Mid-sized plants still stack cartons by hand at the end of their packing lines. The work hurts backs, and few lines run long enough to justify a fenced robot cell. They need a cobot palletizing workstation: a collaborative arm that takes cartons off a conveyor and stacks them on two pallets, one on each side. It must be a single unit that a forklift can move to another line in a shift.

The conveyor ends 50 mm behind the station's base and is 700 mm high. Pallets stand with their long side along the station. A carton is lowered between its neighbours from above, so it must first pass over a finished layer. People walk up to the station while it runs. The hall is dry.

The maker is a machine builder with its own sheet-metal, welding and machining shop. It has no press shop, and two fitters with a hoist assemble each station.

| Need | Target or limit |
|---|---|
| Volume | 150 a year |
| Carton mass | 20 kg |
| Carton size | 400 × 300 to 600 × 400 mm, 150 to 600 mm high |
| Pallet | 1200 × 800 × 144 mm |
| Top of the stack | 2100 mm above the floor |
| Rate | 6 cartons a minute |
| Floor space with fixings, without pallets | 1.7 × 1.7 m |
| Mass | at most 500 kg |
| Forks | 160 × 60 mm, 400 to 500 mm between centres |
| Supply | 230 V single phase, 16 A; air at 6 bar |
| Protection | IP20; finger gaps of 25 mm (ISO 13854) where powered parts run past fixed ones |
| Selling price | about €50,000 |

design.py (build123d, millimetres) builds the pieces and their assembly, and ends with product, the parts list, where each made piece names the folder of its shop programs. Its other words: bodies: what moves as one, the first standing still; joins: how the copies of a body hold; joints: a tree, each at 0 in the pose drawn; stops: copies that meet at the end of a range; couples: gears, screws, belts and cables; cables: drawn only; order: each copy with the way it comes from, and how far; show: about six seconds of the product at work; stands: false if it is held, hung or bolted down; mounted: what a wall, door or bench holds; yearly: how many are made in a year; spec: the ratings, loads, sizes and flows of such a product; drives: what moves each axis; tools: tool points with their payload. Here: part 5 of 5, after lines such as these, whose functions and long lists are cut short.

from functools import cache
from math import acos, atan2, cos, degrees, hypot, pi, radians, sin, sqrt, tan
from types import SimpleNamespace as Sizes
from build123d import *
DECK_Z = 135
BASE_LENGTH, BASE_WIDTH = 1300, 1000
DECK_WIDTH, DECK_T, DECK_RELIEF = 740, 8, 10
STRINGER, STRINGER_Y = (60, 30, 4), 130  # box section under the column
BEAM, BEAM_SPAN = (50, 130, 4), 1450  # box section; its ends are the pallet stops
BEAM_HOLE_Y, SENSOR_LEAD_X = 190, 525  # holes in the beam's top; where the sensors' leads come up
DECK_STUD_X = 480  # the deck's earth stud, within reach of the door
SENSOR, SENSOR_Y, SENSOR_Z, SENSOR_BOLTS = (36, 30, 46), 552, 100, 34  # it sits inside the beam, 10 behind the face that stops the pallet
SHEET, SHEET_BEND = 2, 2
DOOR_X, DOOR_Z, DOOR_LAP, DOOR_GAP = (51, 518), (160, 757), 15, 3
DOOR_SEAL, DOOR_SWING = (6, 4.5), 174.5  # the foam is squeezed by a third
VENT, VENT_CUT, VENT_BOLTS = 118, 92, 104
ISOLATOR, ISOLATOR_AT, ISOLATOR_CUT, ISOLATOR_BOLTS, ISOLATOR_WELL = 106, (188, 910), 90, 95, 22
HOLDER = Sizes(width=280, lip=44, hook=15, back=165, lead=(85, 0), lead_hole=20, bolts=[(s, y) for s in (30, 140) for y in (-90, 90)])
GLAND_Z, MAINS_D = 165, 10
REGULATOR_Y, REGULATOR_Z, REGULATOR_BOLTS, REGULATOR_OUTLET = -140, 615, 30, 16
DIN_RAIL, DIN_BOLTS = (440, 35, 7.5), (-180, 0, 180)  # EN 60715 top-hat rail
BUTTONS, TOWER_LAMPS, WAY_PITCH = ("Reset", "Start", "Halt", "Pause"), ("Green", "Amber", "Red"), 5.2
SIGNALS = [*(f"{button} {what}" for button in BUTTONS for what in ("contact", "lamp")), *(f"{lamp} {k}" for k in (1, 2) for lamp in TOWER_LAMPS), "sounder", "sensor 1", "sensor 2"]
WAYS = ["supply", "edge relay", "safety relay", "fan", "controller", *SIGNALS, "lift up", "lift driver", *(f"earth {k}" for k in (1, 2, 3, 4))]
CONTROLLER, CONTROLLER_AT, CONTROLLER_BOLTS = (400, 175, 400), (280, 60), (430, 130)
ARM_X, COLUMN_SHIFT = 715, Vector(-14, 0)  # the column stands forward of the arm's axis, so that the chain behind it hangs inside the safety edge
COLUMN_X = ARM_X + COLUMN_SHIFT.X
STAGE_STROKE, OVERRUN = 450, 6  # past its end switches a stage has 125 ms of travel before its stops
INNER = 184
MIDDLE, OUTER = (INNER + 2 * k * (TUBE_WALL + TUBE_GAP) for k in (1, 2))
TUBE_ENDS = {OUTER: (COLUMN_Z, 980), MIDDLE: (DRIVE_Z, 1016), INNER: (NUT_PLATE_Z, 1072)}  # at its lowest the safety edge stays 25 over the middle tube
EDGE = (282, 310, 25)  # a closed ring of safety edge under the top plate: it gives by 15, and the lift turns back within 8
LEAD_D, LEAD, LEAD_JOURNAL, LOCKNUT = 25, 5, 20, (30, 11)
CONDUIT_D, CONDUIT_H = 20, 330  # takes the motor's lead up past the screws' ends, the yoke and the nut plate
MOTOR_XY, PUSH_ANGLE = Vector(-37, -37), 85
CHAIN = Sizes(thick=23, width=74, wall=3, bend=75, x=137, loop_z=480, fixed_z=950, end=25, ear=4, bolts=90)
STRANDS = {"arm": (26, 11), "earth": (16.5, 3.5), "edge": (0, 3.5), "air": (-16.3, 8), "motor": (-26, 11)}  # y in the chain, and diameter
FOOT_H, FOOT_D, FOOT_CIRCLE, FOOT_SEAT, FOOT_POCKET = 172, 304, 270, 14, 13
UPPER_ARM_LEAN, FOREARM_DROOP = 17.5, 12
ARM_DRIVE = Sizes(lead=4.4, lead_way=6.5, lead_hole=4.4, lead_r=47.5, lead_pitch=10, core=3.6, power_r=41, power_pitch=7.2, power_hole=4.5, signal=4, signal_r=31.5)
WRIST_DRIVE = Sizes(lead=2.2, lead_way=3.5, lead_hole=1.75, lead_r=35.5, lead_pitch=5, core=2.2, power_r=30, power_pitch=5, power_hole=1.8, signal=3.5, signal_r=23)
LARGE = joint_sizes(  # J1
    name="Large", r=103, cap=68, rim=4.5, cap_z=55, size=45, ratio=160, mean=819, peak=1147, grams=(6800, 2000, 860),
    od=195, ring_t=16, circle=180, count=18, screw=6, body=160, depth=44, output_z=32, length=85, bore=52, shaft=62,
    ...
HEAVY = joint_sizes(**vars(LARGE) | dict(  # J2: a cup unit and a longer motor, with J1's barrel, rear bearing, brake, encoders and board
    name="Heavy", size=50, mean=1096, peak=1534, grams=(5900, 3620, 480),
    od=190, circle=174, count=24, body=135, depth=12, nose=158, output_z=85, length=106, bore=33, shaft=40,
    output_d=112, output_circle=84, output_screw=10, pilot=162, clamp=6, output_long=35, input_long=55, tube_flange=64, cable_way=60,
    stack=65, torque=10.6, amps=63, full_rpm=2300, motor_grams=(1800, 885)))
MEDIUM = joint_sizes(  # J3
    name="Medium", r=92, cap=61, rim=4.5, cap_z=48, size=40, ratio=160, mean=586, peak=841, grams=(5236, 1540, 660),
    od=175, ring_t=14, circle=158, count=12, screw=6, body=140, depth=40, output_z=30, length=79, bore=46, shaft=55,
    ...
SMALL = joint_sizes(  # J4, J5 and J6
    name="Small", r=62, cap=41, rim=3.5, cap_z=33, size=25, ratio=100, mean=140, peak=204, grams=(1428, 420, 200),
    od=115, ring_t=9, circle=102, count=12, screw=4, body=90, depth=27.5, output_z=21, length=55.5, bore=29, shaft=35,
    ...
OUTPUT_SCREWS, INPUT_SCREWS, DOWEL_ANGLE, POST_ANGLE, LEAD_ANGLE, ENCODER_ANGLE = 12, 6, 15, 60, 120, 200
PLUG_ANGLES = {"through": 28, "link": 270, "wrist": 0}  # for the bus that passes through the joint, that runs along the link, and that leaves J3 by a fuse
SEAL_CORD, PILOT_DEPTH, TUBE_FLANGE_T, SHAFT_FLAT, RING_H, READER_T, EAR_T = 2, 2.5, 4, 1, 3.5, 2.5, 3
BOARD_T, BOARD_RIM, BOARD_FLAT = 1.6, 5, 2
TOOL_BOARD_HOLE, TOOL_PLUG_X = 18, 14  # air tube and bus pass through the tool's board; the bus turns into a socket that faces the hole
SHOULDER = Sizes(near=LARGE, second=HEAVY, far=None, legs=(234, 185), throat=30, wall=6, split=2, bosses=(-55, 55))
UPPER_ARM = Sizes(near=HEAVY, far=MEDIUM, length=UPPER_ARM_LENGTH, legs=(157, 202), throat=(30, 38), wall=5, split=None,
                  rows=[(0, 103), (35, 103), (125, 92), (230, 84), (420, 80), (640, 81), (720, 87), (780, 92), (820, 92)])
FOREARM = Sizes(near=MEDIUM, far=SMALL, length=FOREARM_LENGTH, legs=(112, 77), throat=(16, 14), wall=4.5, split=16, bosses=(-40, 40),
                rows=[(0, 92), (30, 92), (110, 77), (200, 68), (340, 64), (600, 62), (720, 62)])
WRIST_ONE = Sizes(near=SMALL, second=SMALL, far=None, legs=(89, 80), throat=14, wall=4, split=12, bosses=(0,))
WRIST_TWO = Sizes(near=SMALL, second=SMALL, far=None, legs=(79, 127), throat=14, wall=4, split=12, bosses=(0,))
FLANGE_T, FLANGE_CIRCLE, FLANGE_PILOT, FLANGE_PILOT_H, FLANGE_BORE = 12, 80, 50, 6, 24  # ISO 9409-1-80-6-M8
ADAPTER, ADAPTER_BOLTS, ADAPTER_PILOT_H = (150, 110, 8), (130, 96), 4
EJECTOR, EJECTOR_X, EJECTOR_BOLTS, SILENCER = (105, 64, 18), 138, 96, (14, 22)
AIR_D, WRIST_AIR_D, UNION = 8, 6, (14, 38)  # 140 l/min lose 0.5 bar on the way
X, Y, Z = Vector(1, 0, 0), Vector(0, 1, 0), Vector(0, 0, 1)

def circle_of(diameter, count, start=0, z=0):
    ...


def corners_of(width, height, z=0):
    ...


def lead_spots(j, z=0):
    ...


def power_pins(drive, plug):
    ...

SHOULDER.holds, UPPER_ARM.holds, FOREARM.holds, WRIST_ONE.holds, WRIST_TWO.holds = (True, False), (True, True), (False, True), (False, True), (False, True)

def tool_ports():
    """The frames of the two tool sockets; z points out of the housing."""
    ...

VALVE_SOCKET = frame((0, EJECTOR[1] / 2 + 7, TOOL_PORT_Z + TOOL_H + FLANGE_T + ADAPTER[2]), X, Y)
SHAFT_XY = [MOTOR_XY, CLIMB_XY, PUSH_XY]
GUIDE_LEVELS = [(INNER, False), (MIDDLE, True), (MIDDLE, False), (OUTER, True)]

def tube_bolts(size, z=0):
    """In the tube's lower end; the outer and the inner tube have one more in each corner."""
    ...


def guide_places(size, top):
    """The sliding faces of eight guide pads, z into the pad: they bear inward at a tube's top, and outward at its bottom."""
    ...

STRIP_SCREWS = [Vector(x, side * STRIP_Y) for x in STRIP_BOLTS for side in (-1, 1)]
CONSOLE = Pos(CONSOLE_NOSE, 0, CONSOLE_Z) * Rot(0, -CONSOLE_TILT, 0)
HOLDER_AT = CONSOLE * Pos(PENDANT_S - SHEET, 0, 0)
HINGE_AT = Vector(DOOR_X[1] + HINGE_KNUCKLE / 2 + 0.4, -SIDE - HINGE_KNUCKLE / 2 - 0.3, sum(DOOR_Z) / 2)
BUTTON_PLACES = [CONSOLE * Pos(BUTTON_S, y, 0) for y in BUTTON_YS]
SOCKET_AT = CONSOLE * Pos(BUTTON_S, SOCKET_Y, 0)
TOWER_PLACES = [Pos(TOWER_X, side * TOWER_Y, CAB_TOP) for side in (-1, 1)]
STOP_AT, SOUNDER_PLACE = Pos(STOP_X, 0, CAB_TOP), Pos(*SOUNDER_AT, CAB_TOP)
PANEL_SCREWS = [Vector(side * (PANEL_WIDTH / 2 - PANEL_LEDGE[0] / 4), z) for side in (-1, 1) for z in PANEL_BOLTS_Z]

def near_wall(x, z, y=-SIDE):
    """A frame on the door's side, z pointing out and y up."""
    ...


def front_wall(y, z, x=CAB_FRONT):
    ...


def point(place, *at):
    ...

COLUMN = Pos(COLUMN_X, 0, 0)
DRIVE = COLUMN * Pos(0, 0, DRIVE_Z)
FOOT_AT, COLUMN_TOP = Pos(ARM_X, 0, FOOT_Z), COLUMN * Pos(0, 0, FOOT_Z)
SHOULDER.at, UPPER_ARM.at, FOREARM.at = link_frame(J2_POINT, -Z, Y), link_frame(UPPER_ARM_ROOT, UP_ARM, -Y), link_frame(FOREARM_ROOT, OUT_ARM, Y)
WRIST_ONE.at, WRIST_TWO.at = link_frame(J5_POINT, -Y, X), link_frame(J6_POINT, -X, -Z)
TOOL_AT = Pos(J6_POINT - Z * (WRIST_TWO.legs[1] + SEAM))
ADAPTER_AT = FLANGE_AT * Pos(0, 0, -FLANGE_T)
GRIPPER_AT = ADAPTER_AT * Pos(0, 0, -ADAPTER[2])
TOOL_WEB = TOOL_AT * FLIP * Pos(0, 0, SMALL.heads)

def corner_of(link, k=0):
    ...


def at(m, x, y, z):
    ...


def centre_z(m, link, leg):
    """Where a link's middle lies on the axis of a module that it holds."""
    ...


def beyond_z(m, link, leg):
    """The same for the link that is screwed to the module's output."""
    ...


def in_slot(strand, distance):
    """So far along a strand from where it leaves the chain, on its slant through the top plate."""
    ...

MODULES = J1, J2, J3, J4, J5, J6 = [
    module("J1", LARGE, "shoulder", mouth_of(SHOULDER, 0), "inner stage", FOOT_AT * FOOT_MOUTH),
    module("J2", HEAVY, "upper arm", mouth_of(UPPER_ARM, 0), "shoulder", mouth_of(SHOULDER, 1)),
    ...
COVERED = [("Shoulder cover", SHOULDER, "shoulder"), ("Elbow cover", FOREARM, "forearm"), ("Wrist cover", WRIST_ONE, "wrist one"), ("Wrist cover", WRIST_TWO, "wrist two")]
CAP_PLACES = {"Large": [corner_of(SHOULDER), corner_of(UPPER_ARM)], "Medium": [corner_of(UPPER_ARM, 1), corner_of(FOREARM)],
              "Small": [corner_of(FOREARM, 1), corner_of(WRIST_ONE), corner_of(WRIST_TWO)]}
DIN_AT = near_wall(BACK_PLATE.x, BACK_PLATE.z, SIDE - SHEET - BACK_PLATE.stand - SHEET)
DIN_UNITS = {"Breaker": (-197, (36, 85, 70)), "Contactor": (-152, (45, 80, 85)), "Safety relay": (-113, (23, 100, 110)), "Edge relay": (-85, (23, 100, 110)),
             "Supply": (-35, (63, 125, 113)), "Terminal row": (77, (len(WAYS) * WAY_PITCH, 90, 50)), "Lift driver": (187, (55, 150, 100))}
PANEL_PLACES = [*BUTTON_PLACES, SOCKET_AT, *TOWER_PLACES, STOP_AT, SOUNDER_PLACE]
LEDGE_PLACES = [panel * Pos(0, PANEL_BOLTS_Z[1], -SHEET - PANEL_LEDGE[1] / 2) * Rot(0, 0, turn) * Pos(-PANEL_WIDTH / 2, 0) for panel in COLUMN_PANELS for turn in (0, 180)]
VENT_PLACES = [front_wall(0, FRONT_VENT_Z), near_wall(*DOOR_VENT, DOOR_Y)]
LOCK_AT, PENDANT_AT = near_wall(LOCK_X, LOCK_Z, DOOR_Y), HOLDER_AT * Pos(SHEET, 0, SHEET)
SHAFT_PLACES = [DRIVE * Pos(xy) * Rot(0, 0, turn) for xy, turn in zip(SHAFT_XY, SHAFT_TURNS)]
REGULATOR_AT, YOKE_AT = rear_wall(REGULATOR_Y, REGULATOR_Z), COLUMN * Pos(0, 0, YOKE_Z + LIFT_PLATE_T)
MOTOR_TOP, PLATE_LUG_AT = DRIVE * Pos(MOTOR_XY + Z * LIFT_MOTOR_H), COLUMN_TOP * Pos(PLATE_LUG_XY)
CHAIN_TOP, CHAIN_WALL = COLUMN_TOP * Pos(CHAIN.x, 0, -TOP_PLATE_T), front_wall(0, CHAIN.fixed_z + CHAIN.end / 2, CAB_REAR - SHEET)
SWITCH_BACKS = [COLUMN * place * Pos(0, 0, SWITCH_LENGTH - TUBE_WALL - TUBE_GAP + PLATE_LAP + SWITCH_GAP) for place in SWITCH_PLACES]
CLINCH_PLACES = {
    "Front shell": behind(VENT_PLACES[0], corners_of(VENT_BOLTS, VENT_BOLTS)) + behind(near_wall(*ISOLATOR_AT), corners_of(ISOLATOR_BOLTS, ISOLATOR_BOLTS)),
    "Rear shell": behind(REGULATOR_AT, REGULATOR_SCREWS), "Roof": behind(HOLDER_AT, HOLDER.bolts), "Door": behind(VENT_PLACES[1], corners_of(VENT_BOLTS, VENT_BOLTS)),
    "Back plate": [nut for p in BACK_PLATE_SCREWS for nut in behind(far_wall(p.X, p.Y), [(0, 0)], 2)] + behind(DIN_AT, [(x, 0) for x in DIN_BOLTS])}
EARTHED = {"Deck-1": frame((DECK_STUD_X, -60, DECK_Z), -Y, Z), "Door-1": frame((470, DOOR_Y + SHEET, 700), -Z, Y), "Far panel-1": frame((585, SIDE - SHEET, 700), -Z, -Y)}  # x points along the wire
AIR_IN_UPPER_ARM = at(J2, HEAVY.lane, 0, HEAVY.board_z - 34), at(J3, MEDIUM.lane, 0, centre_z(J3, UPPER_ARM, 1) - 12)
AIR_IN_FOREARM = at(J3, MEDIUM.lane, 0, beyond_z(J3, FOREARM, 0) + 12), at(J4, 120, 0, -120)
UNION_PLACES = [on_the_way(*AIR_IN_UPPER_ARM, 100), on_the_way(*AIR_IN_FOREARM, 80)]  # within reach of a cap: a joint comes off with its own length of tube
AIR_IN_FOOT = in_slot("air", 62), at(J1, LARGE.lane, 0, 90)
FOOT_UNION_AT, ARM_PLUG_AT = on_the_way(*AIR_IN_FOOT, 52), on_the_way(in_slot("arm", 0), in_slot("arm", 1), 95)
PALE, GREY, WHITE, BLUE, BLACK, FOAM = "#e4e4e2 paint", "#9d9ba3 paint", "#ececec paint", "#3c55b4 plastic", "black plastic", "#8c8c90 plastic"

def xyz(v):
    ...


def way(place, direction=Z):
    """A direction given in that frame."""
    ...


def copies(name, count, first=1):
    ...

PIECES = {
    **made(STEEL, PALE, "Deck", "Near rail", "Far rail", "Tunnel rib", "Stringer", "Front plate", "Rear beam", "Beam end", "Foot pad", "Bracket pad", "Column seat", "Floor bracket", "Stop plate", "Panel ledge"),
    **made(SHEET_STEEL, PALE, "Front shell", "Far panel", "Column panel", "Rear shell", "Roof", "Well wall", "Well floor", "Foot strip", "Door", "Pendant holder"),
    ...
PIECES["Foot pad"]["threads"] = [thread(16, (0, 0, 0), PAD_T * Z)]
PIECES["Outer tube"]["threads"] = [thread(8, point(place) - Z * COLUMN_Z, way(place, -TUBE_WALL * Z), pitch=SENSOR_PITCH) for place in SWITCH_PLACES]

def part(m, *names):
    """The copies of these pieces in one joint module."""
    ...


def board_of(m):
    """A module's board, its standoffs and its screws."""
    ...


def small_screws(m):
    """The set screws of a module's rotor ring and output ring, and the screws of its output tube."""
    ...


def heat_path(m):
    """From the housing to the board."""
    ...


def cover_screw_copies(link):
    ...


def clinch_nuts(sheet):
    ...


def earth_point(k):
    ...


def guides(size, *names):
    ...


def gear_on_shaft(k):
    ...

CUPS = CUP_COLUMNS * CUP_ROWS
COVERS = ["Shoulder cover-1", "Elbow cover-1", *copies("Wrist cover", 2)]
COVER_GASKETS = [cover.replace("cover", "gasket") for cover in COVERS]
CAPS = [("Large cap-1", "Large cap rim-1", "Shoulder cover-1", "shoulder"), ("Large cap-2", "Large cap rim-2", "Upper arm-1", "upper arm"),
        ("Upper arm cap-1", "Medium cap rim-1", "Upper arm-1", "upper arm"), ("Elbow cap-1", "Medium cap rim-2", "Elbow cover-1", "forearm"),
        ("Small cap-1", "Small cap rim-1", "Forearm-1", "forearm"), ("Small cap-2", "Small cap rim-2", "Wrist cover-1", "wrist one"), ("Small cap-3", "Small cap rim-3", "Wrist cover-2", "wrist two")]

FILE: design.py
BODIES = {
    "frame": ["Deck-1"],
    "door": ["Door-1", "Hinge door leaf-1", "Lock body-1", "Lock nut-1", "Outlet filter-1", *copies("Vent screw", 4, 5), "Door seal-1", *clinch_nuts("Door"), *earth_point(2)],
    "lock": ["Lock barrel-1", "Lock tongue-1", "Tongue screw-1"],
    "middle stage": ["Middle tube-1", "Drive plate-1", *copies("Middle tube screw", 8), *guides(MIDDLE, "pad", "shim"), *copies("Screw support", 2), *copies("Support screw", 8),
                     "Lift motor-1", "Motor conduit-1", *copies("Lift motor screw", 4)],
    "lift rotor": ["Lift motor shaft-1", "Motor key-1", *gear_on_shaft(1)],
    "climbing screw": ["Climbing screw-1", "Support inner ring-1", "Screw locknut-1", "Screw key-1", *gear_on_shaft(2)],
    "pushing screw": ["Pushing screw-1", "Support inner ring-2", "Screw locknut-2", "Screw key-2", *gear_on_shaft(3), "Stop collar-1"],
    "inner stage": ["Inner tube-1", "Nut plate-1", *copies("Inner tube screw", 12), *guides(INNER, "pad", "shim"), "Pushing nut-1", "Pushing safety nut-1", "Grease nipple-2", *copies("Pushing nut screw", 6),
                    "Top plate-1", *copies("Top plate screw", 16), *copies("Top plate dowel", 2), "Safety edge-1", "Slot cover-1", *copies("Slot cover screw", 2), "Motor gland-1", "Chain top end-1", *copies("Chain top screw", 2),
                    "Earth washer-1", "Earth lug-4", "Earth screw-1", "Arm plug-1", "Air union-2", "Foot-1", *copies("Foot screw", 6), *copies("Foot dowel", 2)],
    "shoulder": ["Shoulder-1"], "upper arm": ["Upper arm-1", "Air union-1"], "forearm": ["Forearm-1", "Reducing union-1"], "wrist one": ["Wrist one-1"], "wrist two": ["Wrist two-1"],
    "tool": ["Tool housing-1", *copies("Tool socket", 2), *copies("Tool board standoff", 3), "Tool board-1", *copies("Tool board screw", 3), "Tool flange-1", "Tool dowel-1", "Light ring-1", *copies("Tool flange screw", 8),
             "Adapter-1", "Adapter dowel-1", *copies("Adapter screw", 6), "Gripper body-1", *copies("Gripper screw", 4), *copies("End gasket", 2), *copies("End cap", 2), *copies("End cap screw", 8),
             *copies("Cup fitting", CUPS), *copies("Cup", CUPS), *copies("Channel plug", 2), "Air fitting-1", "Air port seal-1", "Vacuum port seal-1", "Ejector-1", "Ejector valves-1", *copies("Valve screw", 2), *copies("Ejector screw", 2)]}
for cover, gasket, (name, link, body) in zip(COVERS, COVER_GASKETS, COVERED):
    BODIES[body] += [cover, gasket, *cover_screw_copies(link)]
for cap, rim, seat, body in CAPS:
    BODIES[body] += [cap, rim, rim.replace("rim", "gasket")]
for m in MODULES:
    rotor_set_screw, output_set_screw, output_tube_screws = small_screws(m)
    BODIES[m.holder] += part(m, "reducer case", "motor housing", "stator", "bearing outer ring", "wave washer", "brake body", "encoder reader", "tube bearing outer ring", "joint seal",
                             "brake standoff", "module screw", "flange screw", "case dowel", "phase plug") + sum([*board_of(m), *heat_path(m)], [])
    BODIES[m.driven] += part(m, "reducer output", "output encoder ring", "tube bearing inner ring", "output tube", "dowel") + [output_set_screw, *output_tube_screws]
    BODIES[m.driven] += copies("Tool housing screw", OUTPUT_SCREWS) if m is J6 else part(m, "clamp ring", "output screw")
    BODIES[f"{m.name} rotor"] = part(m, "reducer input", "rotor", "rotor shaft", "shaft screw", "bearing inner ring", "brake disc", "rotor encoder ring") + [rotor_set_screw]

# Base and cabinet are MIG-welded, the hinge is tacked on, and the earth studs are masked from the powder. Stators and rotors are bonded with retaining compound; all else in a joint is screwed,
# and comes apart from the rear. The foam gaskets are self-adhesive, and the light ring is bedded in silicone. Screws in the arm and the lift take threadlocker, those of the plastic covers a nylon patch.
# The reducers' flange and output screws are of class 12.9, and hold by friction alone. The output screws pull through a steel clamp ring: 29 kN each at J1, 43 at J2, 16 at J3 and 6.5 in the wrist.
# J6's screws bear on the wrought tool housing, and need no ring.
WELDS = {"Deck-1": ["Near rail-1", "Far rail-1", *copies("Tunnel rib", 4), *copies("Stringer", 2), "Front plate-1", "Rear beam-1", "Column seat-1", "Earth stud-1"],
         "Rear beam-1": ["Near rail-1", "Far rail-1", *copies("Beam end", 2), *copies("Bracket pad", 2), "Foot pad-3", "Foot pad-4"], "Front plate-1": copies("Foot pad", 2),
         "Near rail-1": ["Front plate-1", *copies("Tunnel rib", 4), "Foot pad-1", "Foot pad-3"], "Far rail-1": ["Front plate-1", *copies("Tunnel rib", 4), "Foot pad-2", "Foot pad-4"],
         "Front shell-1": ["Far panel-1", "Panel ledge-1", "Foot strip-1", "Hinge fixed leaf-1"], "Far panel-1": ["Panel ledge-4", "Foot strip-2", "Earth stud-3"],
         "Rear shell-1": ["Panel ledge-2", "Panel ledge-3", *copies("Foot strip", 2)], "Roof-1": ["Front shell-1", "Far panel-1", "Rear shell-1", "Well wall-1"], "Well wall-1": ["Well floor-1"],
         "Door-1": ["Hinge door leaf-1", "Earth stud-2"]}
JOINS = [[piece, other, "weld"] for piece, others in WELDS.items() for other in others]
JOINS += [[f"{name}-1", "DIN rail-1", "snap"] for name in DIN_UNITS] + [["Grommet-1", "Roof-1", "snap"], ["Pendant grommet-1", "Roof-1", "snap"], ["Pendant back-1", "Pendant holder-1", "rests"]]
JOINS += [[f"Deck grommet-{k}", f"Stringer-{k}", "snap"] for k in (1, 2)] + [[nut, f"{sheet}-1", "press"] for sheet in CLINCH_PLACES for nut in clinch_nuts(sheet)]
JOINS += [["Door seal-1", "Door-1", "glue"], ["Safety edge-1", "Top plate-1", "glue"], ["Light ring-1", "Tool flange-1", "glue"], *([gasket, cover, "glue"] for gasket, cover in zip(COVER_GASKETS, COVERS))]
JOINS += [[pad, f"{name} tube-1", "press"] for name, size in (("Inner", INNER), ("Middle", MIDDLE), ("Outer", OUTER)) for pad in guides(size, "pad")]
JOINS += [[pad, plate, "glue"] for pad, plate in zip(copies("Gap pad", 3), copies("Heat plate", 3))]
JOINS += [[dowel, "Top plate-1", "press"] for dowel in copies("Foot dowel", 2) + copies("Top plate dowel", 2)] + [["Adapter dowel-1", "Adapter-1", "press"], ["Tool dowel-1", "Tool housing-1", "press"]]
JOINS += [[*part(m, "case dowel"), f"{m.holder.capitalize()}-1", "press"] for m in MODULES]
JOINS += [[*part(m, "dowel"), link, "press"] for m, link in zip(MODULES, ("Foot-1", "Shoulder-1", "Forearm-1", "Wrist one-1", "Wrist two-1", "Tool housing-1"))]
JOINS += [[cup, fitting, "snap"] for cup, fitting in zip(copies("Cup", CUPS), copies("Cup fitting", CUPS))]
JOINS += [join for cap, rim, seat, body in CAPS for join in ([cap, seat, "snap"], [rim, cap, "glue"], [rim.replace("rim", "gasket"), cap, "glue"])]
JOINS += [[*part(m, one, other), how] for m in MODULES for one, other, how in (
    ("stator", "motor housing", "glue"), ("rotor", "rotor shaft", "glue"), ("bearing inner ring", "rotor shaft", "press"), ("tube bearing outer ring", "encoder reader", "press"))]

ELBOW_BEND = 90 + FOREARM_DROOP - UPPER_ARM_LEAN
AXES = {"J1": (Z, 360, 120), "J2": (Y, 360, 120), "J3": (Y, 165, 150), "J4": (Y, 360, 180), "J5": (X, 360, 180), "J6": (-Z, 360, 180)}  # direction, range each way, degrees a second
# J5 can swing the gripper against the forearm, J3 can fold it against the shoulder, and J2 can bring the arm down on the cabinet: the controller's limits and collision stop keep them apart.
ARM_BODIES = ["inner stage", "shoulder", "upper arm", "forearm", "wrist one", "wrist two", "tool"]
LIFT_SPEED, LIFT_FORCE, PAYLOAD = 80, 1500, 20
STAGE_RANGE = [-OVERRUN, STAGE_STROKE + OVERRUN]
JOINTS = [
    {"name": "lock", "type": "hinge", "on": "door", "moves": "lock", "at": xyz(point(LOCK_AT)), "axis": xyz(way(LOCK_AT)), "range": [0, 90], "holds_by": ["Lock barrel-1", "Lock body-1"]},
    {"name": "door", "type": "hinge", "on": "frame", "moves": "door", "at": xyz(HINGE_AT), "axis": xyz(Z), "range": [0, DOOR_SWING], "after": {"lock": 90}, "holds_by": "hand"},
    {"name": "lift", "type": "slide", "on": "frame", "moves": "inner stage", "at": xyz(point(FOOT_AT)), "axis": xyz(Z), "range": [2 * end for end in STAGE_RANGE]},
    {"name": "middle stage", "type": "slide", "on": "frame", "moves": "middle stage", "at": xyz(point(DRIVE)), "axis": xyz(Z), "range": STAGE_RANGE},
    *({"name": body, "type": "hinge", "on": "middle stage", "moves": body, "at": xyz(point(DRIVE, xy)), "axis": xyz(Z)} for body, xy in zip(("lift rotor", "climbing screw", "pushing screw"), SHAFT_XY))]
STOPS = [{"joint": "door", "at": DOOR_SWING, "between": ["Outlet filter-1", "Column panel-1"]},
         {"joint": "middle stage", "at": STAGE_RANGE[0], "between": ["Drive plate-1", "Stop sleeve-1"]}, {"joint": "middle stage", "at": STAGE_RANGE[1], "between": ["Screw support-1", "Yoke-1"]},
         {"joint": "lift", "at": 2 * STAGE_RANGE[0], "between": ["Nut plate-1", "Screw support-2"]}, {"joint": "lift", "at": 2 * STAGE_RANGE[1], "between": ["Pushing safety nut-1", "Stop collar-1"]}]

COUPLES = [{"follows": "pushing screw", "drive": "lift", "ratio": -360 / LEAD / 2, "between": ["Pushing screw-1", "Pushing nut-1"], "unit": True},
           {"follows": "lift rotor", "drive": "pushing screw", "ratio": -1, "between": ["Lift gear-1", "Lift gear-3"]},
           {"follows": "climbing screw", "drive": "pushing screw", "ratio": -1, "between": ["Lift gear-2", "Lift gear-3"]},
           {"follows": "middle stage", "drive": "climbing screw", "ratio": LEAD / 360, "between": ["Climbing nut-1", "Climbing screw-1"], "unit": True}]
DRIVES = [{"joint": "lift", "by": ["Lift motor-1", "Lift motor shaft-1"], "rated": LIFT_FORCE, "peak": 2000, "speed": LIFT_SPEED, "brake": True}]
for m, parent, child in zip(MODULES, ARM_BODIES, ARM_BODIES[1:]):
    axis, reach, speed = AXES[m.name]
    drawn = ELBOW_BEND if m is J3 else 0
    JOINTS += [{"name": m.name, "type": "hinge", "on": parent, "moves": child, "at": xyz(point(m.case)), "axis": xyz(axis), "range": [-reach - drawn, reach - drawn]},
               {"name": f"{m.name} rotor", "type": "hinge", "on": m.holder, "moves": f"{m.name} rotor", "at": xyz(point(m.case)), "axis": xyz(axis)}]
    COUPLES.append({"follows": f"{m.name} rotor", "drive": m.name, "ratio": m.j.ratio if m.holder == child else -m.j.ratio, "between": part(m, "reducer input", "reducer output"), "unit": True})
    DRIVES.append({"joint": m.name, "by": part(m, "stator", "rotor"), "rated": m.j.rated, "peak": m.j.peak, "speed": speed, "brake": True})


# ================================================================ the product: cables and air
# 230 V, 16 A: gland > isolator > breaker with a 30 mA trip > controller (2400 W), 24 V supply (120 W) and, through the contactor, the lift driver (750 W).
# Earth: gland > terminal row > the earth terminals of controller, 24 V supply and lift driver, a stud each on deck, door and cabinet, and a wire up the chain to a screw on the top plate, for the inner stage and the arm;
# from the lift driver, a core in the motor's lead earths the middle stage.
# 48 V for the motors, 20 A, 50 A peak, fused in the controller, which slows the axes to keep within it: 2.5 mm2 > arm plug > the three arm boards on 60 A plugs > a 15 A fuse on J3's board > 1 mm2 > the three wrist boards.
# What the joints give back goes to the controller's braking resistor; each board measures the rail, and has a surge diode and a DC link of ceramics alone (arm 60, wrist 16).
# 48 V control line, 3 A fuse, beside the field bus: controller > safety relay > all seven boards. It alone feeds logic, gate drivers, brakes and the tool (24 V, 1 A > tool sockets > ejector valves and vacuum switch).
# Each drive board: three phases, each measured both ways, through a plug to its stator; its own 12 V, 0.67 A to the brake, with a surge diode across the coil, so that it closes quickly; 5 V, 0.3 A to the read heads of its two encoders.
# Lift driver: phases, brake and encoder of the lift motor in one lead, up the chain and down a spiral in the inner tube; both end switches on its own limit inputs; field bus from the controller.
# 24 V, 5 A: supply > the terminal row's bars > fan, both relays, the lift driver's logic and brake, and the controller's inputs and outputs.
# 17 signals pass the row to the controller, each on its own way: four buttons and their four lamps, six tower lamps, the sounder and two pallet sensors.
# After 0.7 s its delayed contacts drop the contactor, the lift's torque, the motors' 48 V and the control line: all seven brakes close on standing axes, and the vacuum stays on. If the mains fails, the joints' own energy feeds the same ramp.
# Safety edge > edge relay > the lift driver's safe direction input, and the controller's protective stop, with the same ramp. No power is cut: only the way down is barred, and the lift goes back up by 50 mm at once.
# The Reset button only clears a stop, and moves nothing (ISO 13849-1). The controller's hold-to-run rescue key turns two ways: one closes a dry contact that runs the lift up slowly, even with the edge pressed or the controller down.
# The other, to free someone from the arm, feeds the control line alone, and the pendant eases off one brake at a time while the motors' rail stays dead.
# Air, 6 bar: regulator > 8 mm tube up the chain and the arm > 6 mm tube through the wrist > the gripper's channel > ejector.
# The pendant's lead is plugged and clamped at the controller, and its 2 m of slack slide out through the grommet.
CABLE_BEND, SIGNAL_D, CORE_D, PAIR_D = 3.2, 4, 3.5, 2.5  # bends in diameters
SPIRAL_R, SPIRAL_QUARTERS = -MOTOR_XY.X, 35  # 2 m of spiral lead for the 0.45 between the stages
AIR, EARTH = "#3a78c2 plastic", "#8fb52a plastic"


def rounded(d, *runs):
    """Places and directions along runs of (body, corner, corner, ...), with every corner rounded."""
    spots = [(body, Vector(p)) for body, *corners in runs for p in corners]
    legs = [(b - a).normalized() for (_, a), (_, b) in zip(spots, spots[1:])]
    through = []
    for (body, p), before, after in zip(spots, [legs[0], *legs], [*legs, legs[-1]]):
        half, r = radians(before.get_angle(after)) / 2, CABLE_BEND * d
        if half < 0.01:
            through.append((body, p, after))
            continue
        through.append((body, p - before * (r * tan(half)), before))
        if half > 0.6:
            through.append((body, p + (after - before).normalized() * (r / cos(half) - r), (before + after).normalized()))
        through.append((body, p + after * (r * tan(half)), after))
    return through


def laid(d, through, finish="black rubber"):
    return {"d": d, "finish": finish, "through": [[body, xyz(p), xyz(direction)] for body, p, direction in through]}


def wire(d, *corners, body="frame", finish="black rubber"):
    return laid(d, rounded(d, (body, *corners)), finish)


def plug(m, which, k, x=0, z=None):
    """The pin of a board's plug, and a corner behind it. k is -1 or 1 for a 48 V core and 0 for the signal lead."""
    j = m.j
    spot = power_pins(j.drive, which)[k > 0] if k else X.rotate(Axis.Z, PLUG_ANGLES["through" if which == "wrist" else which]) * j.drive.signal_r
    return [at(m, spot.X, spot.Y, j.board_z - BOARD_T), at(m, spot.X + x, spot.Y, z or turn_z(j, k))]


def turn_z(j, k):
    return j.board_z - BOARD_T - (21 if j is SMALL else 36) - k * j.lane


def in_tube(m, lane, turn=None, k=0):
    """From the rear of a joint to its output; turn is the z of a corner behind the board."""
    j = m.j
    return [(m.holder, *([at(m, lane, k * j.lane, turn)] if turn else []), at(m, lane, k * j.lane, j.reader_z)), (m.driven, at(m, lane, k * j.lane, j.output_z - 10))]


def from_plug(m, k, which="through"):
    """From the board, back round into the joint's own tube, and through it."""
    return [(m.holder, *plug(m, which, k)), *in_tube(m, -m.j.lane, turn_z(m.j, k), k)]


def backward(runs):
    return [(body, *corners[::-1]) for body, *corners in runs[::-1]]


def bus(k):
    """One strand of the bus, in six lengths from the arm's plug to J6."""
    past = lambda m, z: at(m, -m.j.lane, k * m.j.lane, z)
    arm = [[("inner stage", *(in_slot("arm", along) + Y * k * ARM_DRIVE.core for along in (95, 135)), past(J1, 80)), *backward(from_plug(J1, k))],
           [("shoulder", *plug(J1, "link", k), past(J2, beyond_z(J2, SHOULDER, 1) + 10)), *backward(from_plug(J2, k))],
           [("upper arm", *plug(J2, "link", k), *plug(J3, "link", k, z=centre_z(J3, UPPER_ARM, 1) - k * MEDIUM.lane)[::-1])]]
    wrist = [[*from_plug(J3, k, "wrist"), ("forearm", past(J3, beyond_z(J3, FOREARM, 0)), plug(J4, "link", k, 120)[1], *plug(J4, "link", k)[::-1])],
             [*from_plug(J4, k), ("wrist one", past(J4, 33), at(J5, 27, -17, turn_z(SMALL, k)), *plug(J5, "link", k)[::-1])],
             [*from_plug(J5, k), ("wrist two", past(J5, 35), *plug(J6, "link", k, z=centre_z(J6, WRIST_TWO, 1))[::-1])]]
    return [laid(d, rounded(d, *runs)) for drive, lengths in ((ARM_DRIVE, arm), (WRIST_DRIVE, wrist)) for d in [drive.core if k else drive.signal] for runs in lengths]


def tool_pair(k):
    """The control line or the field bus, as a twisted pair from J6 through the hole in the tool's board."""
    socket = [point(TOOL_WEB, x, -k * SMALL.lane, 5 + BOARD_T + 2.7) for x in (SMALL.lane, TOOL_PLUG_X)]
    return laid(WRIST_DRIVE.core, rounded(WRIST_DRIVE.core, (J6.holder, *plug(J6, "through", 0, z=turn_z(SMALL, k))), *in_tube(J6, -SMALL.lane, turn_z(SMALL, k), k), ("tool", *socket)))


def chain_loop(y):
    """The chain's bend, which rises half as fast as the top plate, like the middle stage."""
    centre = Vector(COLUMN_X + CHAIN.x + CHAIN.bend, y, CHAIN.loop_z)
    return [("middle stage", centre + out * CHAIN.bend, heading) for out, heading in ((X, -Z), (-Z, -X), (-X, Z))]


def on_wall_end(y, z=CHAIN.fixed_z):
    return Vector(COLUMN_X + CHAIN.x + 2 * CHAIN.bend, y, z)


def chain_links(y):
    """The links are drawn as three strands."""
    return laid(CHAIN.thick, [("frame", on_wall_end(y), -Z), *chain_loop(y), ("inner stage", point(CHAIN_TOP, 0, y, -CHAIN.end), Z)], BLACK)


def up_the_chain(strand, start, *onward):
    """From the corners in start to the chain's end on the wall, through the chain, and on along the runs in onward."""
    y, d = STRANDS[strand]
    return [*rounded(d, ("frame", *start, on_wall_end(y, start[-1][2]), on_wall_end(y))), *chain_loop(y), *rounded(d, ("inner stage", point(CHAIN_TOP, 0, y, -CHAIN.end)), *onward)]


def past_the_column(end, z, y, top):
    """From a terminal to that level, along the far side of the column, and up the rear wall."""
    x = on_wall_end(0).X
    return [end, level(end, z), (570, y, z), (x, y, z), (x, y, top)]


def motor_lead():
    d, start = STRANDS["motor"][1], past_the_column(terminal("Lift driver", -1, 10), 615, 150, 1043)
    top, low = TUBE_ENDS[INNER][1] - SPIRAL_R, point(MOTOR_TOP).Z + CONDUIT_H + SPIRAL_R
    fall = (low - top) / SPIRAL_QUARTERS
    on_spiral = lambda k: point(COLUMN, 0, 0, top + k * fall) + Y.rotate(Axis.Z, 90 * k) * -SPIRAL_R
    spiral = [("inner stage" if 2 * k < SPIRAL_QUARTERS else "middle stage", on_spiral(k), Vector(pi * SPIRAL_R / 2, 0, fall).normalized().rotate(Axis.Z, 90 * k)) for k in range(1, SPIRAL_QUARTERS)]
    in_foot = ("inner stage", in_slot("motor", 0), in_slot("motor", 124), point(COLUMN_TOP, MOTOR_XY + Z * 60), point(COLUMN, MOTOR_XY + Z * top), on_spiral(0))
    return laid(d, [*up_the_chain("motor", start, in_foot), *spiral, *rounded(d, ("middle stage", on_spiral(SPIRAL_QUARTERS), point(COLUMN, MOTOR_XY + Z * low), point(MOTOR_TOP, 0, 0, -12)))])


def joint_leads(m):
    j, rim, brake_z = m.j, Rot(0, 0, 2 * LEAD_ANGLE), m.j.brake_z + 4
    return [*(wire(j.drive.lead, point(m.case, p + Z * z), point(m.case, p + Z * (j.rear_z - 12)), body=m.holder) for p in lead_spots(j) for z in (j.stack_z - j.winding, j.board_z)),
            wire(2, *(point(m.case * rim, r, 0, z) for r, z in ((j.brake / 2, brake_z), (j.brake / 2 + 7, brake_z), (j.brake / 2 + 7, j.board_z))), body=m.holder),
            wire(2.5, *(point(m.case * Rot(0, 0, ENCODER_ANGLE), j.brake / 2 - 3, 0, z) for z in (j.reader_z - READER_T, j.board_z)), body=m.holder)]


def terminal(name, side, along=0):
    """A clamp on top of (1) or under (-1) a unit on the rail."""
    x, (wide, high, deep) = DIN_UNITS[name]
    return point(DIN_AT, x + along, side * high / 2, DIN_RAIL[2] + 0.35 * deep)


def level(p, z):
    return Vector(p.X, p.Y, z)


def bridge(d, start, end, z, finish="black rubber"):
    """Up or down to a level, across, and up or down again."""
    return wire(d, start, level(start, z), level(end, z), end, finish=finish)


def on_controller(x, y=0):
    return Vector(CONTROLLER_AT[0] + x, CONTROLLER_AT[1] + y, DECK_Z + CONTROLLER[2])


def from_panel(place, behind, end, z, d=SIGNAL_D, aside=0):
    return wire(d, point(place, 0, aside, -behind), point(place, 0, aside, -behind - 30), level(end, z), end)


def sensor_lead(side, end):
    x, z, over = BASE_LENGTH + BEAM[0] / 2, DECK_Z - DECK_T - STRINGER[1] / 2, 836 + 4 * side
    return wire(SIGNAL_D, (x, side * (SENSOR_Y - SENSOR[1] / 2), SENSOR_Z), (x, side * BEAM_HOLE_Y, SENSOR_Z), (x, side * STRINGER_Y, z), (SENSOR_LEAD_X, side * STRINGER_Y, z),
                (SENSOR_LEAD_X, side * STRINGER_Y, 500), (end.X + 50, side * 30, 600), (end.X + 50, side * 30, over), level(end, over), end)


def earth_wire(k, *runs):
    """From a stud's lug to the terminal row."""
    place, end = list(EARTHED.values())[k - 1], ROW_UNDER[f"earth {k}"]
    return laid(CORE_D, rounded(CORE_D, ("door" if k == 2 else "frame", point(place, 17.8, 0, 3), point(place, 55, 0, 3)), ("frame", *runs, level(end, runs[-1][2]), end)), EARTH)


def earth_link(k, end, y, z):
    """From the top of an earth way, down in front of the row, and across at that level to the earth terminal of a unit on the mains."""
    start = ROW_TOP[f"earth {k}"]
    over = start + 25 * Z
    return wire(CORE_D, start, over, (over.X, y, over.Z), (over.X, y, z), level(end, z), end, finish=EARTH)


def switch_lead(back, along, z):
    end = terminal("Lift driver", -1, along)
    return wire(CORE_D, point(back), point(back, 0, 0, 20), level(point(back, 0, 0, 20), z), level(end, z), end)


def to_controller(name):
    end = ROW_UNDER[name]
    return bridge(PAIR_D, end, on_controller(end.X - CONTROLLER_AT[0], 20), 675)


ROW_TOP, ROW_UNDER = ({name: terminal("Terminal row", side, WAY_PITCH * (k - (len(WAYS) - 1) / 2)) for k, name in enumerate(WAYS)} for side in (1, -1))
PENDANT_LEAD = [*(point(HOLDER_AT, *HOLDER.lead, z) for z in (SHEET + 3, -40)), (150, -70, 860), (150, -70, 200), (215, -70, 200), (215, -70, 800), (280, -70, 800), (280, -70, 200), (345, -70, 200), (345, -70, 600)]
EDGE_LEAD = [point(CHAIN_TOP, x, y, -14) for x, y in ((0, 0), (-24, 0), (-24, 64), (sqrt((EDGE[0] / 2) ** 2 - 64 ** 2) - CHAIN.x - COLUMN_SHIFT.X, 64))]
ISOLATOR_BACK = [point(near_wall(*ISOLATOR_AT), x, 0, z) for x in (-14, 14) for z in (-70, -115)]
MAINS = [point(front_wall(0, GLAND_Z), 0, 0, 18), (48, 0, GLAND_Z), (48, -110, 260), (48, -110, 700), level(ISOLATOR_BACK[1], 800), *ISOLATOR_BACK[1::-1]]
AIR_TO_ELBOW = [
    ("inner stage", in_slot("air", 0), *AIR_IN_FOOT), *backward(in_tube(J1, LARGE.lane)), ("shoulder", at(J2, HEAVY.lane, 0, beyond_z(J2, SHOULDER, 1) - LARGE.lane)), *backward(in_tube(J2, HEAVY.lane)), ("upper arm", *AIR_IN_UPPER_ARM),
    *in_tube(J3, MEDIUM.lane), ("forearm", AIR_IN_FOREARM[0], point(UNION_PLACES[1]))]
AIR_TO_GRIPPER = [
    ("forearm", point(UNION_PLACES[1]), AIR_IN_FOREARM[1]), *in_tube(J4, SMALL.lane, -120), ("wrist one", at(J4, SMALL.lane, 0, 36)), *in_tube(J5, SMALL.lane, -165),
    ("wrist two", at(J5, SMALL.lane, 0, beyond_z(J5, WRIST_TWO, 0) - SMALL.lane)), *in_tube(J6, SMALL.lane), ("tool", point(GRIPPER_AT, 0, 0, 20), point(GRIPPER_AT, 0, 0, 4))]
CABLES = [
    wire(MAINS_D, *MAINS), wire(CORE_D, *MAINS[:-1], level(ISOLATOR_BACK[1], 960), level(ROW_TOP["earth 4"], 960), ROW_TOP["earth 4"], finish=EARTH),
    earth_wire(1, (DECK_STUD_X, -115, 450), (500, -60, 560)), earth_wire(2, (470, -170, 500), (430, -110, 500), (430, -60, 610)), earth_wire(3, (585, 146, 645)),
    earth_link(1, on_controller(-148, -30), 30, 630), earth_link(2, terminal("Supply", -1, 12), 100, 645), earth_link(3, terminal("Lift driver", -1, 2), 90, 645),
    wire(8, *ISOLATOR_BACK[2:], level(terminal("Breaker", 1), ISOLATOR_AT[1] - 70), terminal("Breaker", 1)),
    bridge(8, terminal("Breaker", -1, -10), on_controller(-160, -30), 590), bridge(5, terminal("Breaker", -1, 10), terminal("Contactor", -1), 670),
    bridge(5, terminal("Breaker", -1), terminal("Supply", -1), 600), bridge(6, terminal("Contactor", 1), terminal("Lift driver", 1), 865),
    bridge(SIGNAL_D, terminal("Supply", 1), ROW_TOP["supply"], 822),
    bridge(PAIR_D, ROW_UNDER["edge relay"], terminal("Edge relay", -1, 7), 666), bridge(PAIR_D, ROW_UNDER["safety relay"], terminal("Safety relay", -1, 6), 656),
    bridge(PAIR_D, ROW_UNDER["lift driver"], terminal("Lift driver", -1, -24), 654), bridge(PAIR_D, ROW_UNDER["lift up"], terminal("Lift driver", -1, -20), 636),
    bridge(SIGNAL_D, terminal("Safety relay", 1, -6), terminal("Contactor", 1, 8), 820), bridge(SIGNAL_D, terminal("Safety relay", -1, -6), on_controller(-70, -10), 580),
    bridge(SIGNAL_D, terminal("Safety relay", 1), terminal("Lift driver", 1, 15), 875), bridge(5, terminal("Lift driver", -1, -14), on_controller(130, -30), 570),
    bridge(SIGNAL_D, terminal("Edge relay", 1), terminal("Lift driver", 1, -15), 852), bridge(SIGNAL_D, terminal("Edge relay", -1, -7), on_controller(-45, -10), 580),
    *(from_panel(place, 45, ROW_TOP[f"{button} {what}"], 886 + 10 * k + 5 * n, PAIR_D, 4 - 8 * n) for k, (button, place) in enumerate(zip(BUTTONS, BUTTON_PLACES)) for n, what in enumerate(("contact", "lamp"))),
    bridge(PAIR_D, on_controller(166, -65), ROW_TOP["lift up"], 810),
    *(from_panel(place * Pos(4 * n - 4, 0), 20, ROW_TOP[f"{lamp} {k}"], 915 + 20 * k + 5 * n, PAIR_D) for k, place in enumerate(TOWER_PLACES, 1) for n, lamp in enumerate(TOWER_LAMPS)),
    from_panel(SOUNDER_PLACE, 20, ROW_TOP["sounder"], 975, PAIR_D), sensor_lead(-1, ROW_TOP["sensor 1"]), sensor_lead(1, ROW_TOP["sensor 2"]),
    *(to_controller(name) for name in ("controller", *SIGNALS)),
    from_panel(STOP_AT, 45, terminal("Safety relay", 1, 6), 935), from_panel(SOCKET_AT, 30, on_controller(-180, -40), 840, 5),
    wire(8, *PENDANT_LEAD, level(on_controller(-10, -60), 600), on_controller(-10, -60)),
    bridge(SIGNAL_D, point(VENT_PLACES[0], -30, VENT_CUT / 2 - 0.5, -20), ROW_UNDER["fan"], 620),
    switch_lead(SWITCH_BACKS[0], -6, 555), switch_lead(SWITCH_BACKS[1], 22, 640),
    *(chain_links(k * (CHAIN.width - CHAIN.thick) / 2) for k in (-1, 0, 1)), motor_lead(),
    laid(CORE_D, up_the_chain("edge", past_the_column(terminal("Edge relay", -1), 632, 164, 1025), ("inner stage", *EDGE_LEAD))),
    laid(CORE_D, up_the_chain("earth", past_the_column(ROW_UNDER["earth 4"], 570, 176, 1000), ("inner stage", in_slot("earth", 0), in_slot("earth", 54), point(PLATE_LUG_AT, 40, 0, 3), point(PLATE_LUG_AT, 17.8, 0, 3))), EARTH),
    laid(STRANDS["arm"][1], up_the_chain("arm", past_the_column(on_controller(170, 50), 590, 164, 1014), ("inner stage", in_slot("arm", 0), point(ARM_PLUG_AT)))),
    laid(AIR_D, up_the_chain("air", [point(REGULATOR_AT, 0, 0, -4), (960, REGULATOR_Y, REGULATOR_Z), (960, REGULATOR_Y, 1010)], *AIR_TO_ELBOW), AIR),
    laid(WRIST_AIR_D, rounded(WRIST_AIR_D, *AIR_TO_GRIPPER), AIR),
    *(length for k in (-1, 0, 1) for length in bus(k)), tool_pair(-1), tool_pair(1),
    *(lead for m in MODULES for lead in joint_leads(m)),
    *(wire(2, point(TOOL_AT * port, 0, 0, -9), point(TOOL_AT * port, 2.4, 0, -24), body="tool") for port in tool_ports()),
    wire(4.5, *(point(TOOL_AT * tool_ports()[0], 0, 0, z) for z in (7, 28)), *(point(GRIPPER_AT * Pos(EJECTOR_X, 0) * VALVE_SOCKET, 0, 0, z) for z in (23, 0)), body="tool")]


# ================================================================ the product: order of assembly
def put(names, side=None, travel=0):
    names = [names] if isinstance(names, str) else names
    return {"put": names} if side is None else {"put": names, "from": xyz(side), "travel": travel}


def group(name, steps, side=None, travel=0):
    """Built aside, then put in as one."""
    return [{"group": name, "steps": steps}, put(f"@{name}", side, travel)]


def fit_module(m):
    a, long = m.axis, m.j.output_z - m.j.board_z + 20
    (board, standoffs, screws), (rotor_set_screw, output_set_screw, output_tube_screws) = board_of(m), small_screws(m)
    return [put(part(m, "case dowel"), a, 15), *group(m.name, [
        put(part(m, "reducer case", "reducer output", "reducer input")), put(part(m, "rotor shaft"), -a, 10), put(part(m, "shaft screw"), -a, 100), put(part(m, "rotor"), -a, 120),
        put(part(m, "bearing inner ring", "bearing outer ring"), -a, 55),
        *group(f"{m.name} housing", [put(part(m, "motor housing")), put(part(m, "wave washer"), a, 125), put(part(m, "stator"), a, 125)], -a, 160),
        put(part(m, "module screw"), a, 50), put(part(m, "brake body", "brake disc"), -a, 40), put(part(m, "brake standoff"), -a, 45),
        put(part(m, "rotor encoder ring"), -a, 10), put(rotor_set_screw, way(m.case, X), 10), put(part(m, "phase plug"), -a, 45), put(part(m, "output tube"), a, long), put(output_tube_screws, a, 15),
        *group(f"{m.name} reader", [put(part(m, "encoder reader")), put(part(m, "tube bearing inner ring", "tube bearing outer ring"), -a, 10)], -a, 15),
        put(part(m, "output encoder ring"), -a, 15), put(output_set_screw, way(m.out, X), 10), put(standoffs, -a, 15), *(put(names, -a, 55) for names in heat_path(m)),
        put(board, -a, 10), put(screws, -a, 15), put(part(m, "joint seal"), -a, long)], a, long),
        put(part(m, "flange screw"), a, 60)]


def dowelled(link, m):
    """The output's dowel is pressed into the bare link, over an anvil; no press works on a reducer."""
    return [put(link), put(part(m, "dowel"), -m.axis, m.j.recess + 20)]


def screw_output(m):
    return put(part(m, "output screw"), m.axis, 35)


def ring_through_corner(m, link, leg):
    """In through the open corner, and along the leg to its seat."""
    return {"put": part(m, "clamp ring"), "path": [xyz(m.axis * (link.legs[leg] - m.j.heads)), xyz(way(corner_of(link), 140 * Z))]}


def dropped_in(name, sides, drop):
    """Screws that come in from the side, under the arm, and then go down."""
    return [{"put": [screw], "path": [xyz(drop * Z), xyz(side.normalized() * 120)]} for screw, side in zip(copies(name, len(sides)), sides)]


def tube_with_pads(name, size):
    """Each pad goes in from the side that it slides on."""
    sides = [way(place, -Z) for tube, top in GUIDE_LEVELS if tube == size for place in guide_places(size, top)]
    steps = [step for shim, pad, side in zip(guides(size, "shim"), guides(size, "pad"), sides) for step in (put(shim, side, 5), put(pad, side, 15))]
    return [*group(f"{name} tube", [put(f"{name} tube-1"), *steps], Z, 950), put(copies(f"{name} tube screw", len(tube_bolts(size))), -Z, 145)]


def with_nuts(sheet):
    """The nuts are pressed in before the sheet is welded or fitted."""
    return [put(f"{sheet}-1"), *(put(nut, way(place), 4) for nut, place in zip(clinch_nuts(sheet), CLINCH_PLACES[sheet]))]


def earthed(k):
    return [put(piece, way(list(EARTHED.values())[k - 1]), 15) for piece in earth_point(k)]


SIDES = (-Y, Y)
BASE_STEPS = [
    put("Deck-1"), put(copies("Stringer", 2), -Z, 10), put(copies("Tunnel rib", 4), -Z, 50), put("Near rail-1", -Y, 150), put("Far rail-1", Y, 150),
    put("Front plate-1", -X, 10), put("Rear beam-1", X, 10), *(put(end, side, 10) for end, side in zip(copies("Beam end", 2), SIDES)), put(copies("Foot pad", 4), -Z, 60), put("Column seat-1", Z, 10),
    put(copies("Bracket pad", 2), X, 10), *earthed(1), put(copies("Levelling foot", 4), -Z, 100), put(copies("Deck grommet", 2), Z, 20)]

DRIVE_STEPS = [
    put("Drive plate-1"), put(["Screw support-1", "Support inner ring-1"], Z, 40), put(["Screw support-2", "Support inner ring-2"], Z, 40), put(copies("Support screw", 8), Z, 40),
    put(["Climbing screw-1", "Pushing screw-1"], Z, 90), put(copies("Screw locknut", 2), -Z, 40), put(["Lift motor-1", "Lift motor shaft-1"], Z, 60), put(copies("Lift motor screw", 4), -Z, 25),
    *(put(key, way(place, X), 6) for key, place in zip(["Motor key-1", *copies("Screw key", 2)], SHAFT_PLACES)),
    *(put(gear, -Z, 50) for gear in copies("Lift gear", 3)), put(copies("Gear washer", 3), -Z, 15), put(copies("Gear screw", 3), -Z, 25), put("Motor conduit-1", Z, 15),
    *group("nut plate", [put("Nut plate-1"), put(["Pushing nut-1", "Pushing safety nut-1"], Z, 10), put(copies("Pushing nut screw", 6), Z, 80), put("Grease nipple-2", Y, 10)], Z, 580),
    put("Stop collar-1", Z, 30)]
COLUMN_STEPS = [
    put("Column foot plate-1"), put(copies("Post", 2), Z, 10), put(copies("Post screw", 2), -Z, 30), put(copies("Stop sleeve", 2), Z, 560), *group("lift drive", DRIVE_STEPS, Z, 560),
    put("Yoke-1", Z, 120), put(copies("Yoke screw", 2), Z, 130), put(["Climbing nut-1", "Climbing safety nut-1"], Z, 110), put(copies("Climbing nut screw", 6), Z, 115), put("Grease nipple-1", X, 10),
    *tube_with_pads("Inner", INNER), *tube_with_pads("Middle", MIDDLE), *tube_with_pads("Outer", OUTER),
    put(copies("End switch", 2), -X, 15), put(copies("Switch locknut", 2), -X, 55), put("Hatch-1", -Y, 5), put(copies("Hatch screw", 2), -Y, 15)]
DOOR_STEPS = [
    put(["Lock body-1", "Lock barrel-1"], -Y, 20), put("Lock nut-1", Y, 20), put("Lock tongue-1", Y, 10), put("Tongue screw-1", Y, 15), put("Outlet filter-1", -Y, 15), put(copies("Vent screw", 4, 5), -Y, 30)]
CABINET_STEPS = [
    *with_nuts("Front shell"), put("Far panel-1", Y, 10), *earthed(3), *group("rear shell", with_nuts("Rear shell"), X, 10),
    *(put(ledge, way(place, -Z), 10) for ledge, place in zip(copies("Panel ledge", 4), LEDGE_PLACES)), *group("roof", [*with_nuts("Roof"), put("Well wall-1", -Z, 5), put("Well floor-1", -Z, 5)], Z, 40),
    *(put(strip, side, 10) for strip, side in zip(copies("Foot strip", 2), SIDES)), put(["Hinge fixed leaf-1", "Hinge door leaf-1"], -Y, 10),
    *group("door", [*with_nuts("Door"), *earthed(2)], -Y, 20),
    put("Door seal-1", -X, DOOR_X[1]), *DOOR_STEPS,  # the seal is stuck on after the powder coat, with the door open
    put("Filter fan-1", -X, 50), put(copies("Vent screw", 4), -X, 20),
    put(["Isolator-1", "Isolator handle-1"], -Y, 80), put(copies("Isolator screw", 4), -Y, 20), put("Mains gland-1", -X, 20), put("Gland nut-1", X, 15),
    *(put([button, f"{name} cap-1"], way(CONSOLE), 55) for button, name in zip(copies("Push button", 4), BUTTONS)), put("Service socket-1", way(CONSOLE), 40),
    *(put([f"{name}-{k}" for name in ("Tower stem", "Green lamp", "Amber lamp", "Red lamp", "Tower cap")], Z, 30) for k in (1, 2)),
    put(["Stop switch-1", "Stop mushroom-1"], Z, 55), put("Sounder-1", Z, 30),
    *({"put": [nut], "path": [xyz(way(place, -45 * Z)), xyz(-30 * Z)]} for nut, place in zip(copies("Panel nut", len(PANEL_PLACES)), PANEL_PLACES)),
    put("Grommet-1", Z, 10), put("Pendant grommet-1", way(CONSOLE), 10), put("Pendant holder-1", way(CONSOLE), 10), put(copies("Holder screw", 4), way(CONSOLE), 15), put("Air regulator-1", X, 25), put(copies("Regulator screw", 2), X, 50),
    *group("switchgear", [*with_nuts("Back plate"), put("DIN rail-1", -Y, 10), put(copies("Rail screw", 3), -Y, 20), put([f"{name}-1" for name in DIN_UNITS], -Y, 15)], -Z, 750),
    put(copies("Back plate screw", 4), Y, 15), put("Chain wall end-1", -X, 10), put(copies("Chain wall screw", 2), X, 15)]
TOP_PLATE_STEPS = [
    put("Top plate-1"), put(copies("Top plate dowel", 2), -Z, 15), put("Safety edge-1", -Z, 5), put("Chain top end-1", -Z, 5), put(copies("Chain top screw", 2), -Z, 30), put("Slot cover-1", -Z, 5), put(copies("Slot cover screw", 2), -Z, 15), put("Motor gland-1", Z, 15),
    put("Earth washer-1", Z, 5), put("Earth lug-4", Z, 5), put("Earth screw-1", Z, 15)]
GRIPPER_STEPS = [
    put("Gripper body-1"), *(step for k, side in enumerate((X, -X)) for step in (put(f"Channel plug-{k + 1}", side, 12), put(f"End gasket-{k + 1}", side, 5), put(f"End cap-{k + 1}", side, 5), put(copies("End cap screw", 4, 4 * k + 1), side, 30))),
    put(copies("Cup fitting", CUPS), -Z, 15), put(copies("Cup", CUPS), -Z, 10), put("Air fitting-1", Z, 10), put(["Air port seal-1", "Vacuum port seal-1"], Z, 5), put("Ejector-1", Z, 10), put(copies("Ejector screw", 2), Z, 25),
    put("Ejector valves-1", Z, 10), put(copies("Valve screw", 2), Z, 35)]
ORDER = [
    *group("base", BASE_STEPS),
    *(step for k, side in enumerate((-X, X)) for step in (put(copies("Floor bracket", 2, 2 * k + 1), side, 10), put(copies("Bracket screw", 8, 8 * k + 1), side, 20))),
    put(copies("Stop plate", 2), -X, 10), put(copies("Stop plate screw", 16), -X, 20), put(copies("Pallet sensor", 2), -X, 50), put(copies("Sensor screw", 4), -X, 55),
    *group("column", COLUMN_STEPS, Z, 10), put(copies("Column screw", 12), Z, 30), put("Controller-1", Z, 10), put(copies("Controller screw", 4), Z, 20),
    *group("cabinet", CABINET_STEPS, Z, 960), put(copies("Cabinet screw", len(STRIP_SCREWS)), Z, 15),
    *group("top plate", TOP_PLATE_STEPS, Z, 45), put(copies("Top plate screw", 16), Z, 40), put(copies("Foot dowel", 2), Z, 15), put("Arm plug-1", Z, 20), put("Air union-2", Z, 20),
    *(step for k, side in enumerate(SIDES) for step in ({"put": [f"Column panel-{k + 1}"], "path": [xyz(4 * side), xyz(5 * Z), xyz(20 * side)]},
                                                        put(copies("Panel screw", len(PANEL_SCREWS), len(PANEL_SCREWS) * k + 1), side, 15))),
    *group("shoulder", [*dowelled("Shoulder-1", J2), *fit_module(J1), *group("foot", dowelled("Foot-1", J1), -Z, 50), put(part(J1, "clamp ring"), -Z, 150), put(part(J1, "output screw"), -Z, 150)], Z, 60), *dropped_in("Foot screw", circle_of(FOOT_CIRCLE, 6), 35),
    *group("upper arm", [put("Upper arm-1"), *fit_module(J2), *fit_module(J3)], -J2.axis, HEAVY.recess + 20), ring_through_corner(J2, SHOULDER, 1), screw_output(J2),
    *group("forearm", [*dowelled("Forearm-1", J3), *fit_module(J4)], J3.axis, 50), ring_through_corner(J3, FOREARM, 0), screw_output(J3),
    *group("wrist one", dowelled("Wrist one-1", J4), J4.axis, 40), ring_through_corner(J4, WRIST_ONE, 0), screw_output(J4), *fit_module(J5),
    *group("wrist two", dowelled("Wrist two-1", J5), J5.axis, 40), ring_through_corner(J5, WRIST_TWO, 0), screw_output(J5), *fit_module(J6),
    *group("tool housing", dowelled("Tool housing-1", J6), -Z, 40), put(copies("Tool housing screw", OUTPUT_SCREWS), J6.axis, 35), *(put(socket, way(port), 15) for socket, port in zip(copies("Tool socket", 2), tool_ports())),
    put(copies("Tool board standoff", 3), -Z, 25), put("Tool board-1", -Z, 20), put(copies("Tool board screw", 3), -Z, 20),
    put("Tool dowel-1", -Z, 10), *group("tool flange", [put("Tool flange-1"), put("Light ring-1", Z, 15)], -Z, 10), put(copies("Tool flange screw", 8), -Z, 25),
    *group("adapter", [put("Adapter-1"), put("Adapter dowel-1", Z, 15)], -Z, 15), put(copies("Adapter screw", 6), -Z, 25),
    *group("gripper", GRIPPER_STEPS, -Z, 30), *dropped_in("Gripper screw", [Y * p.Y for p in corners_of(*ADAPTER_BOLTS)], 20),
    *({"put": [union], "path": [xyz(run[0] - point(place)), xyz(way(corner_of(link), 140 * Z))]}
      for union, place, run, link in zip(("Air union-1", "Reducing union-1"), UNION_PLACES, (AIR_IN_UPPER_ARM, AIR_IN_FOREARM), (UPPER_ARM, FOREARM))),
    *(step for cover, gasket, (name, link, body) in zip(COVERS, COVER_GASKETS, COVERED) for out in [way(corner_of(link))]
      for step in (*group(cover.lower(), [put(cover), put(gasket, -out, 5)], out, 40), put(cover_screw_copies(link), out, 60))),
    *(step for (cap, rim, seat, body), place in zip(CAPS, sum(CAP_PLACES.values(), [])) for step in group(cap.lower(), [put(cap), put(rim, way(place), 25), put(rim.replace("rim", "gasket"), -way(place), 15)], way(place), 15)),
    {"put": ["Pendant back-1", "Pendant near grip-1", "Pendant far grip-1", "Pendant bezel-1", "Pendant screen-1", "Pendant stop-1", "Pendant key switch-1", *copies("Pendant key", 6)],
     "path": [xyz(way(CONSOLE, (HOLDER.hook + 3) * X)), xyz(way(CONSOLE, 50 * Z))]}]

product = {
    "name": "Lifting cobot palletizing workstation",
    "yearly": 150,
    "pieces": PIECES, "bodies": BODIES, "joins": JOINS, "joints": JOINTS, "stops": STOPS, "couples": COUPLES, "drives": DRIVES,
    "tools": [{"on": "Tool flange-1", "at": xyz(point(ADAPTER_AT)), "payload_kg": PAYLOAD}],
    "mounted": copies("Floor bracket", 4), "stands": False,
    "cables": CABLES, "order": ORDER,
    "show": [
        {"move": {"J2": 22, "J3": 8, "J4": -30}, "seconds": 1.2},
        {"move": {"lift": 2 * STAGE_STROKE, "J2": 0, "J3": -10, "J4": 10, "J5": 20}, "seconds": 1.8},
        {"move": {"J1": -90, "J5": 0, "J6": 90}, "seconds": 1.4},
        {"move": {"lift": 300, "J2": 15, "J3": 25, "J4": -40}, "seconds": 1.3},
        {"move": {"lift": 0, "J1": 0, "J2": 0, "J3": 0, "J4": 0, "J6": 0}, "seconds": 1.6}],
    "spec": {"grams": 400000,
             "volts": 230, "watts": 3300, "ip": 20, "mates": [["Tool flange-1", f"PCD {FLANGE_CIRCLE}"]],
             "flows": [{"of": "air", "bar": 6, "in": xyz(point(GRIPPER_AT, 0, 0, 2)), "out": xyz(point(GRIPPER_AT, EJECTOR_X, 0, 5)), "bore": 4}]}}
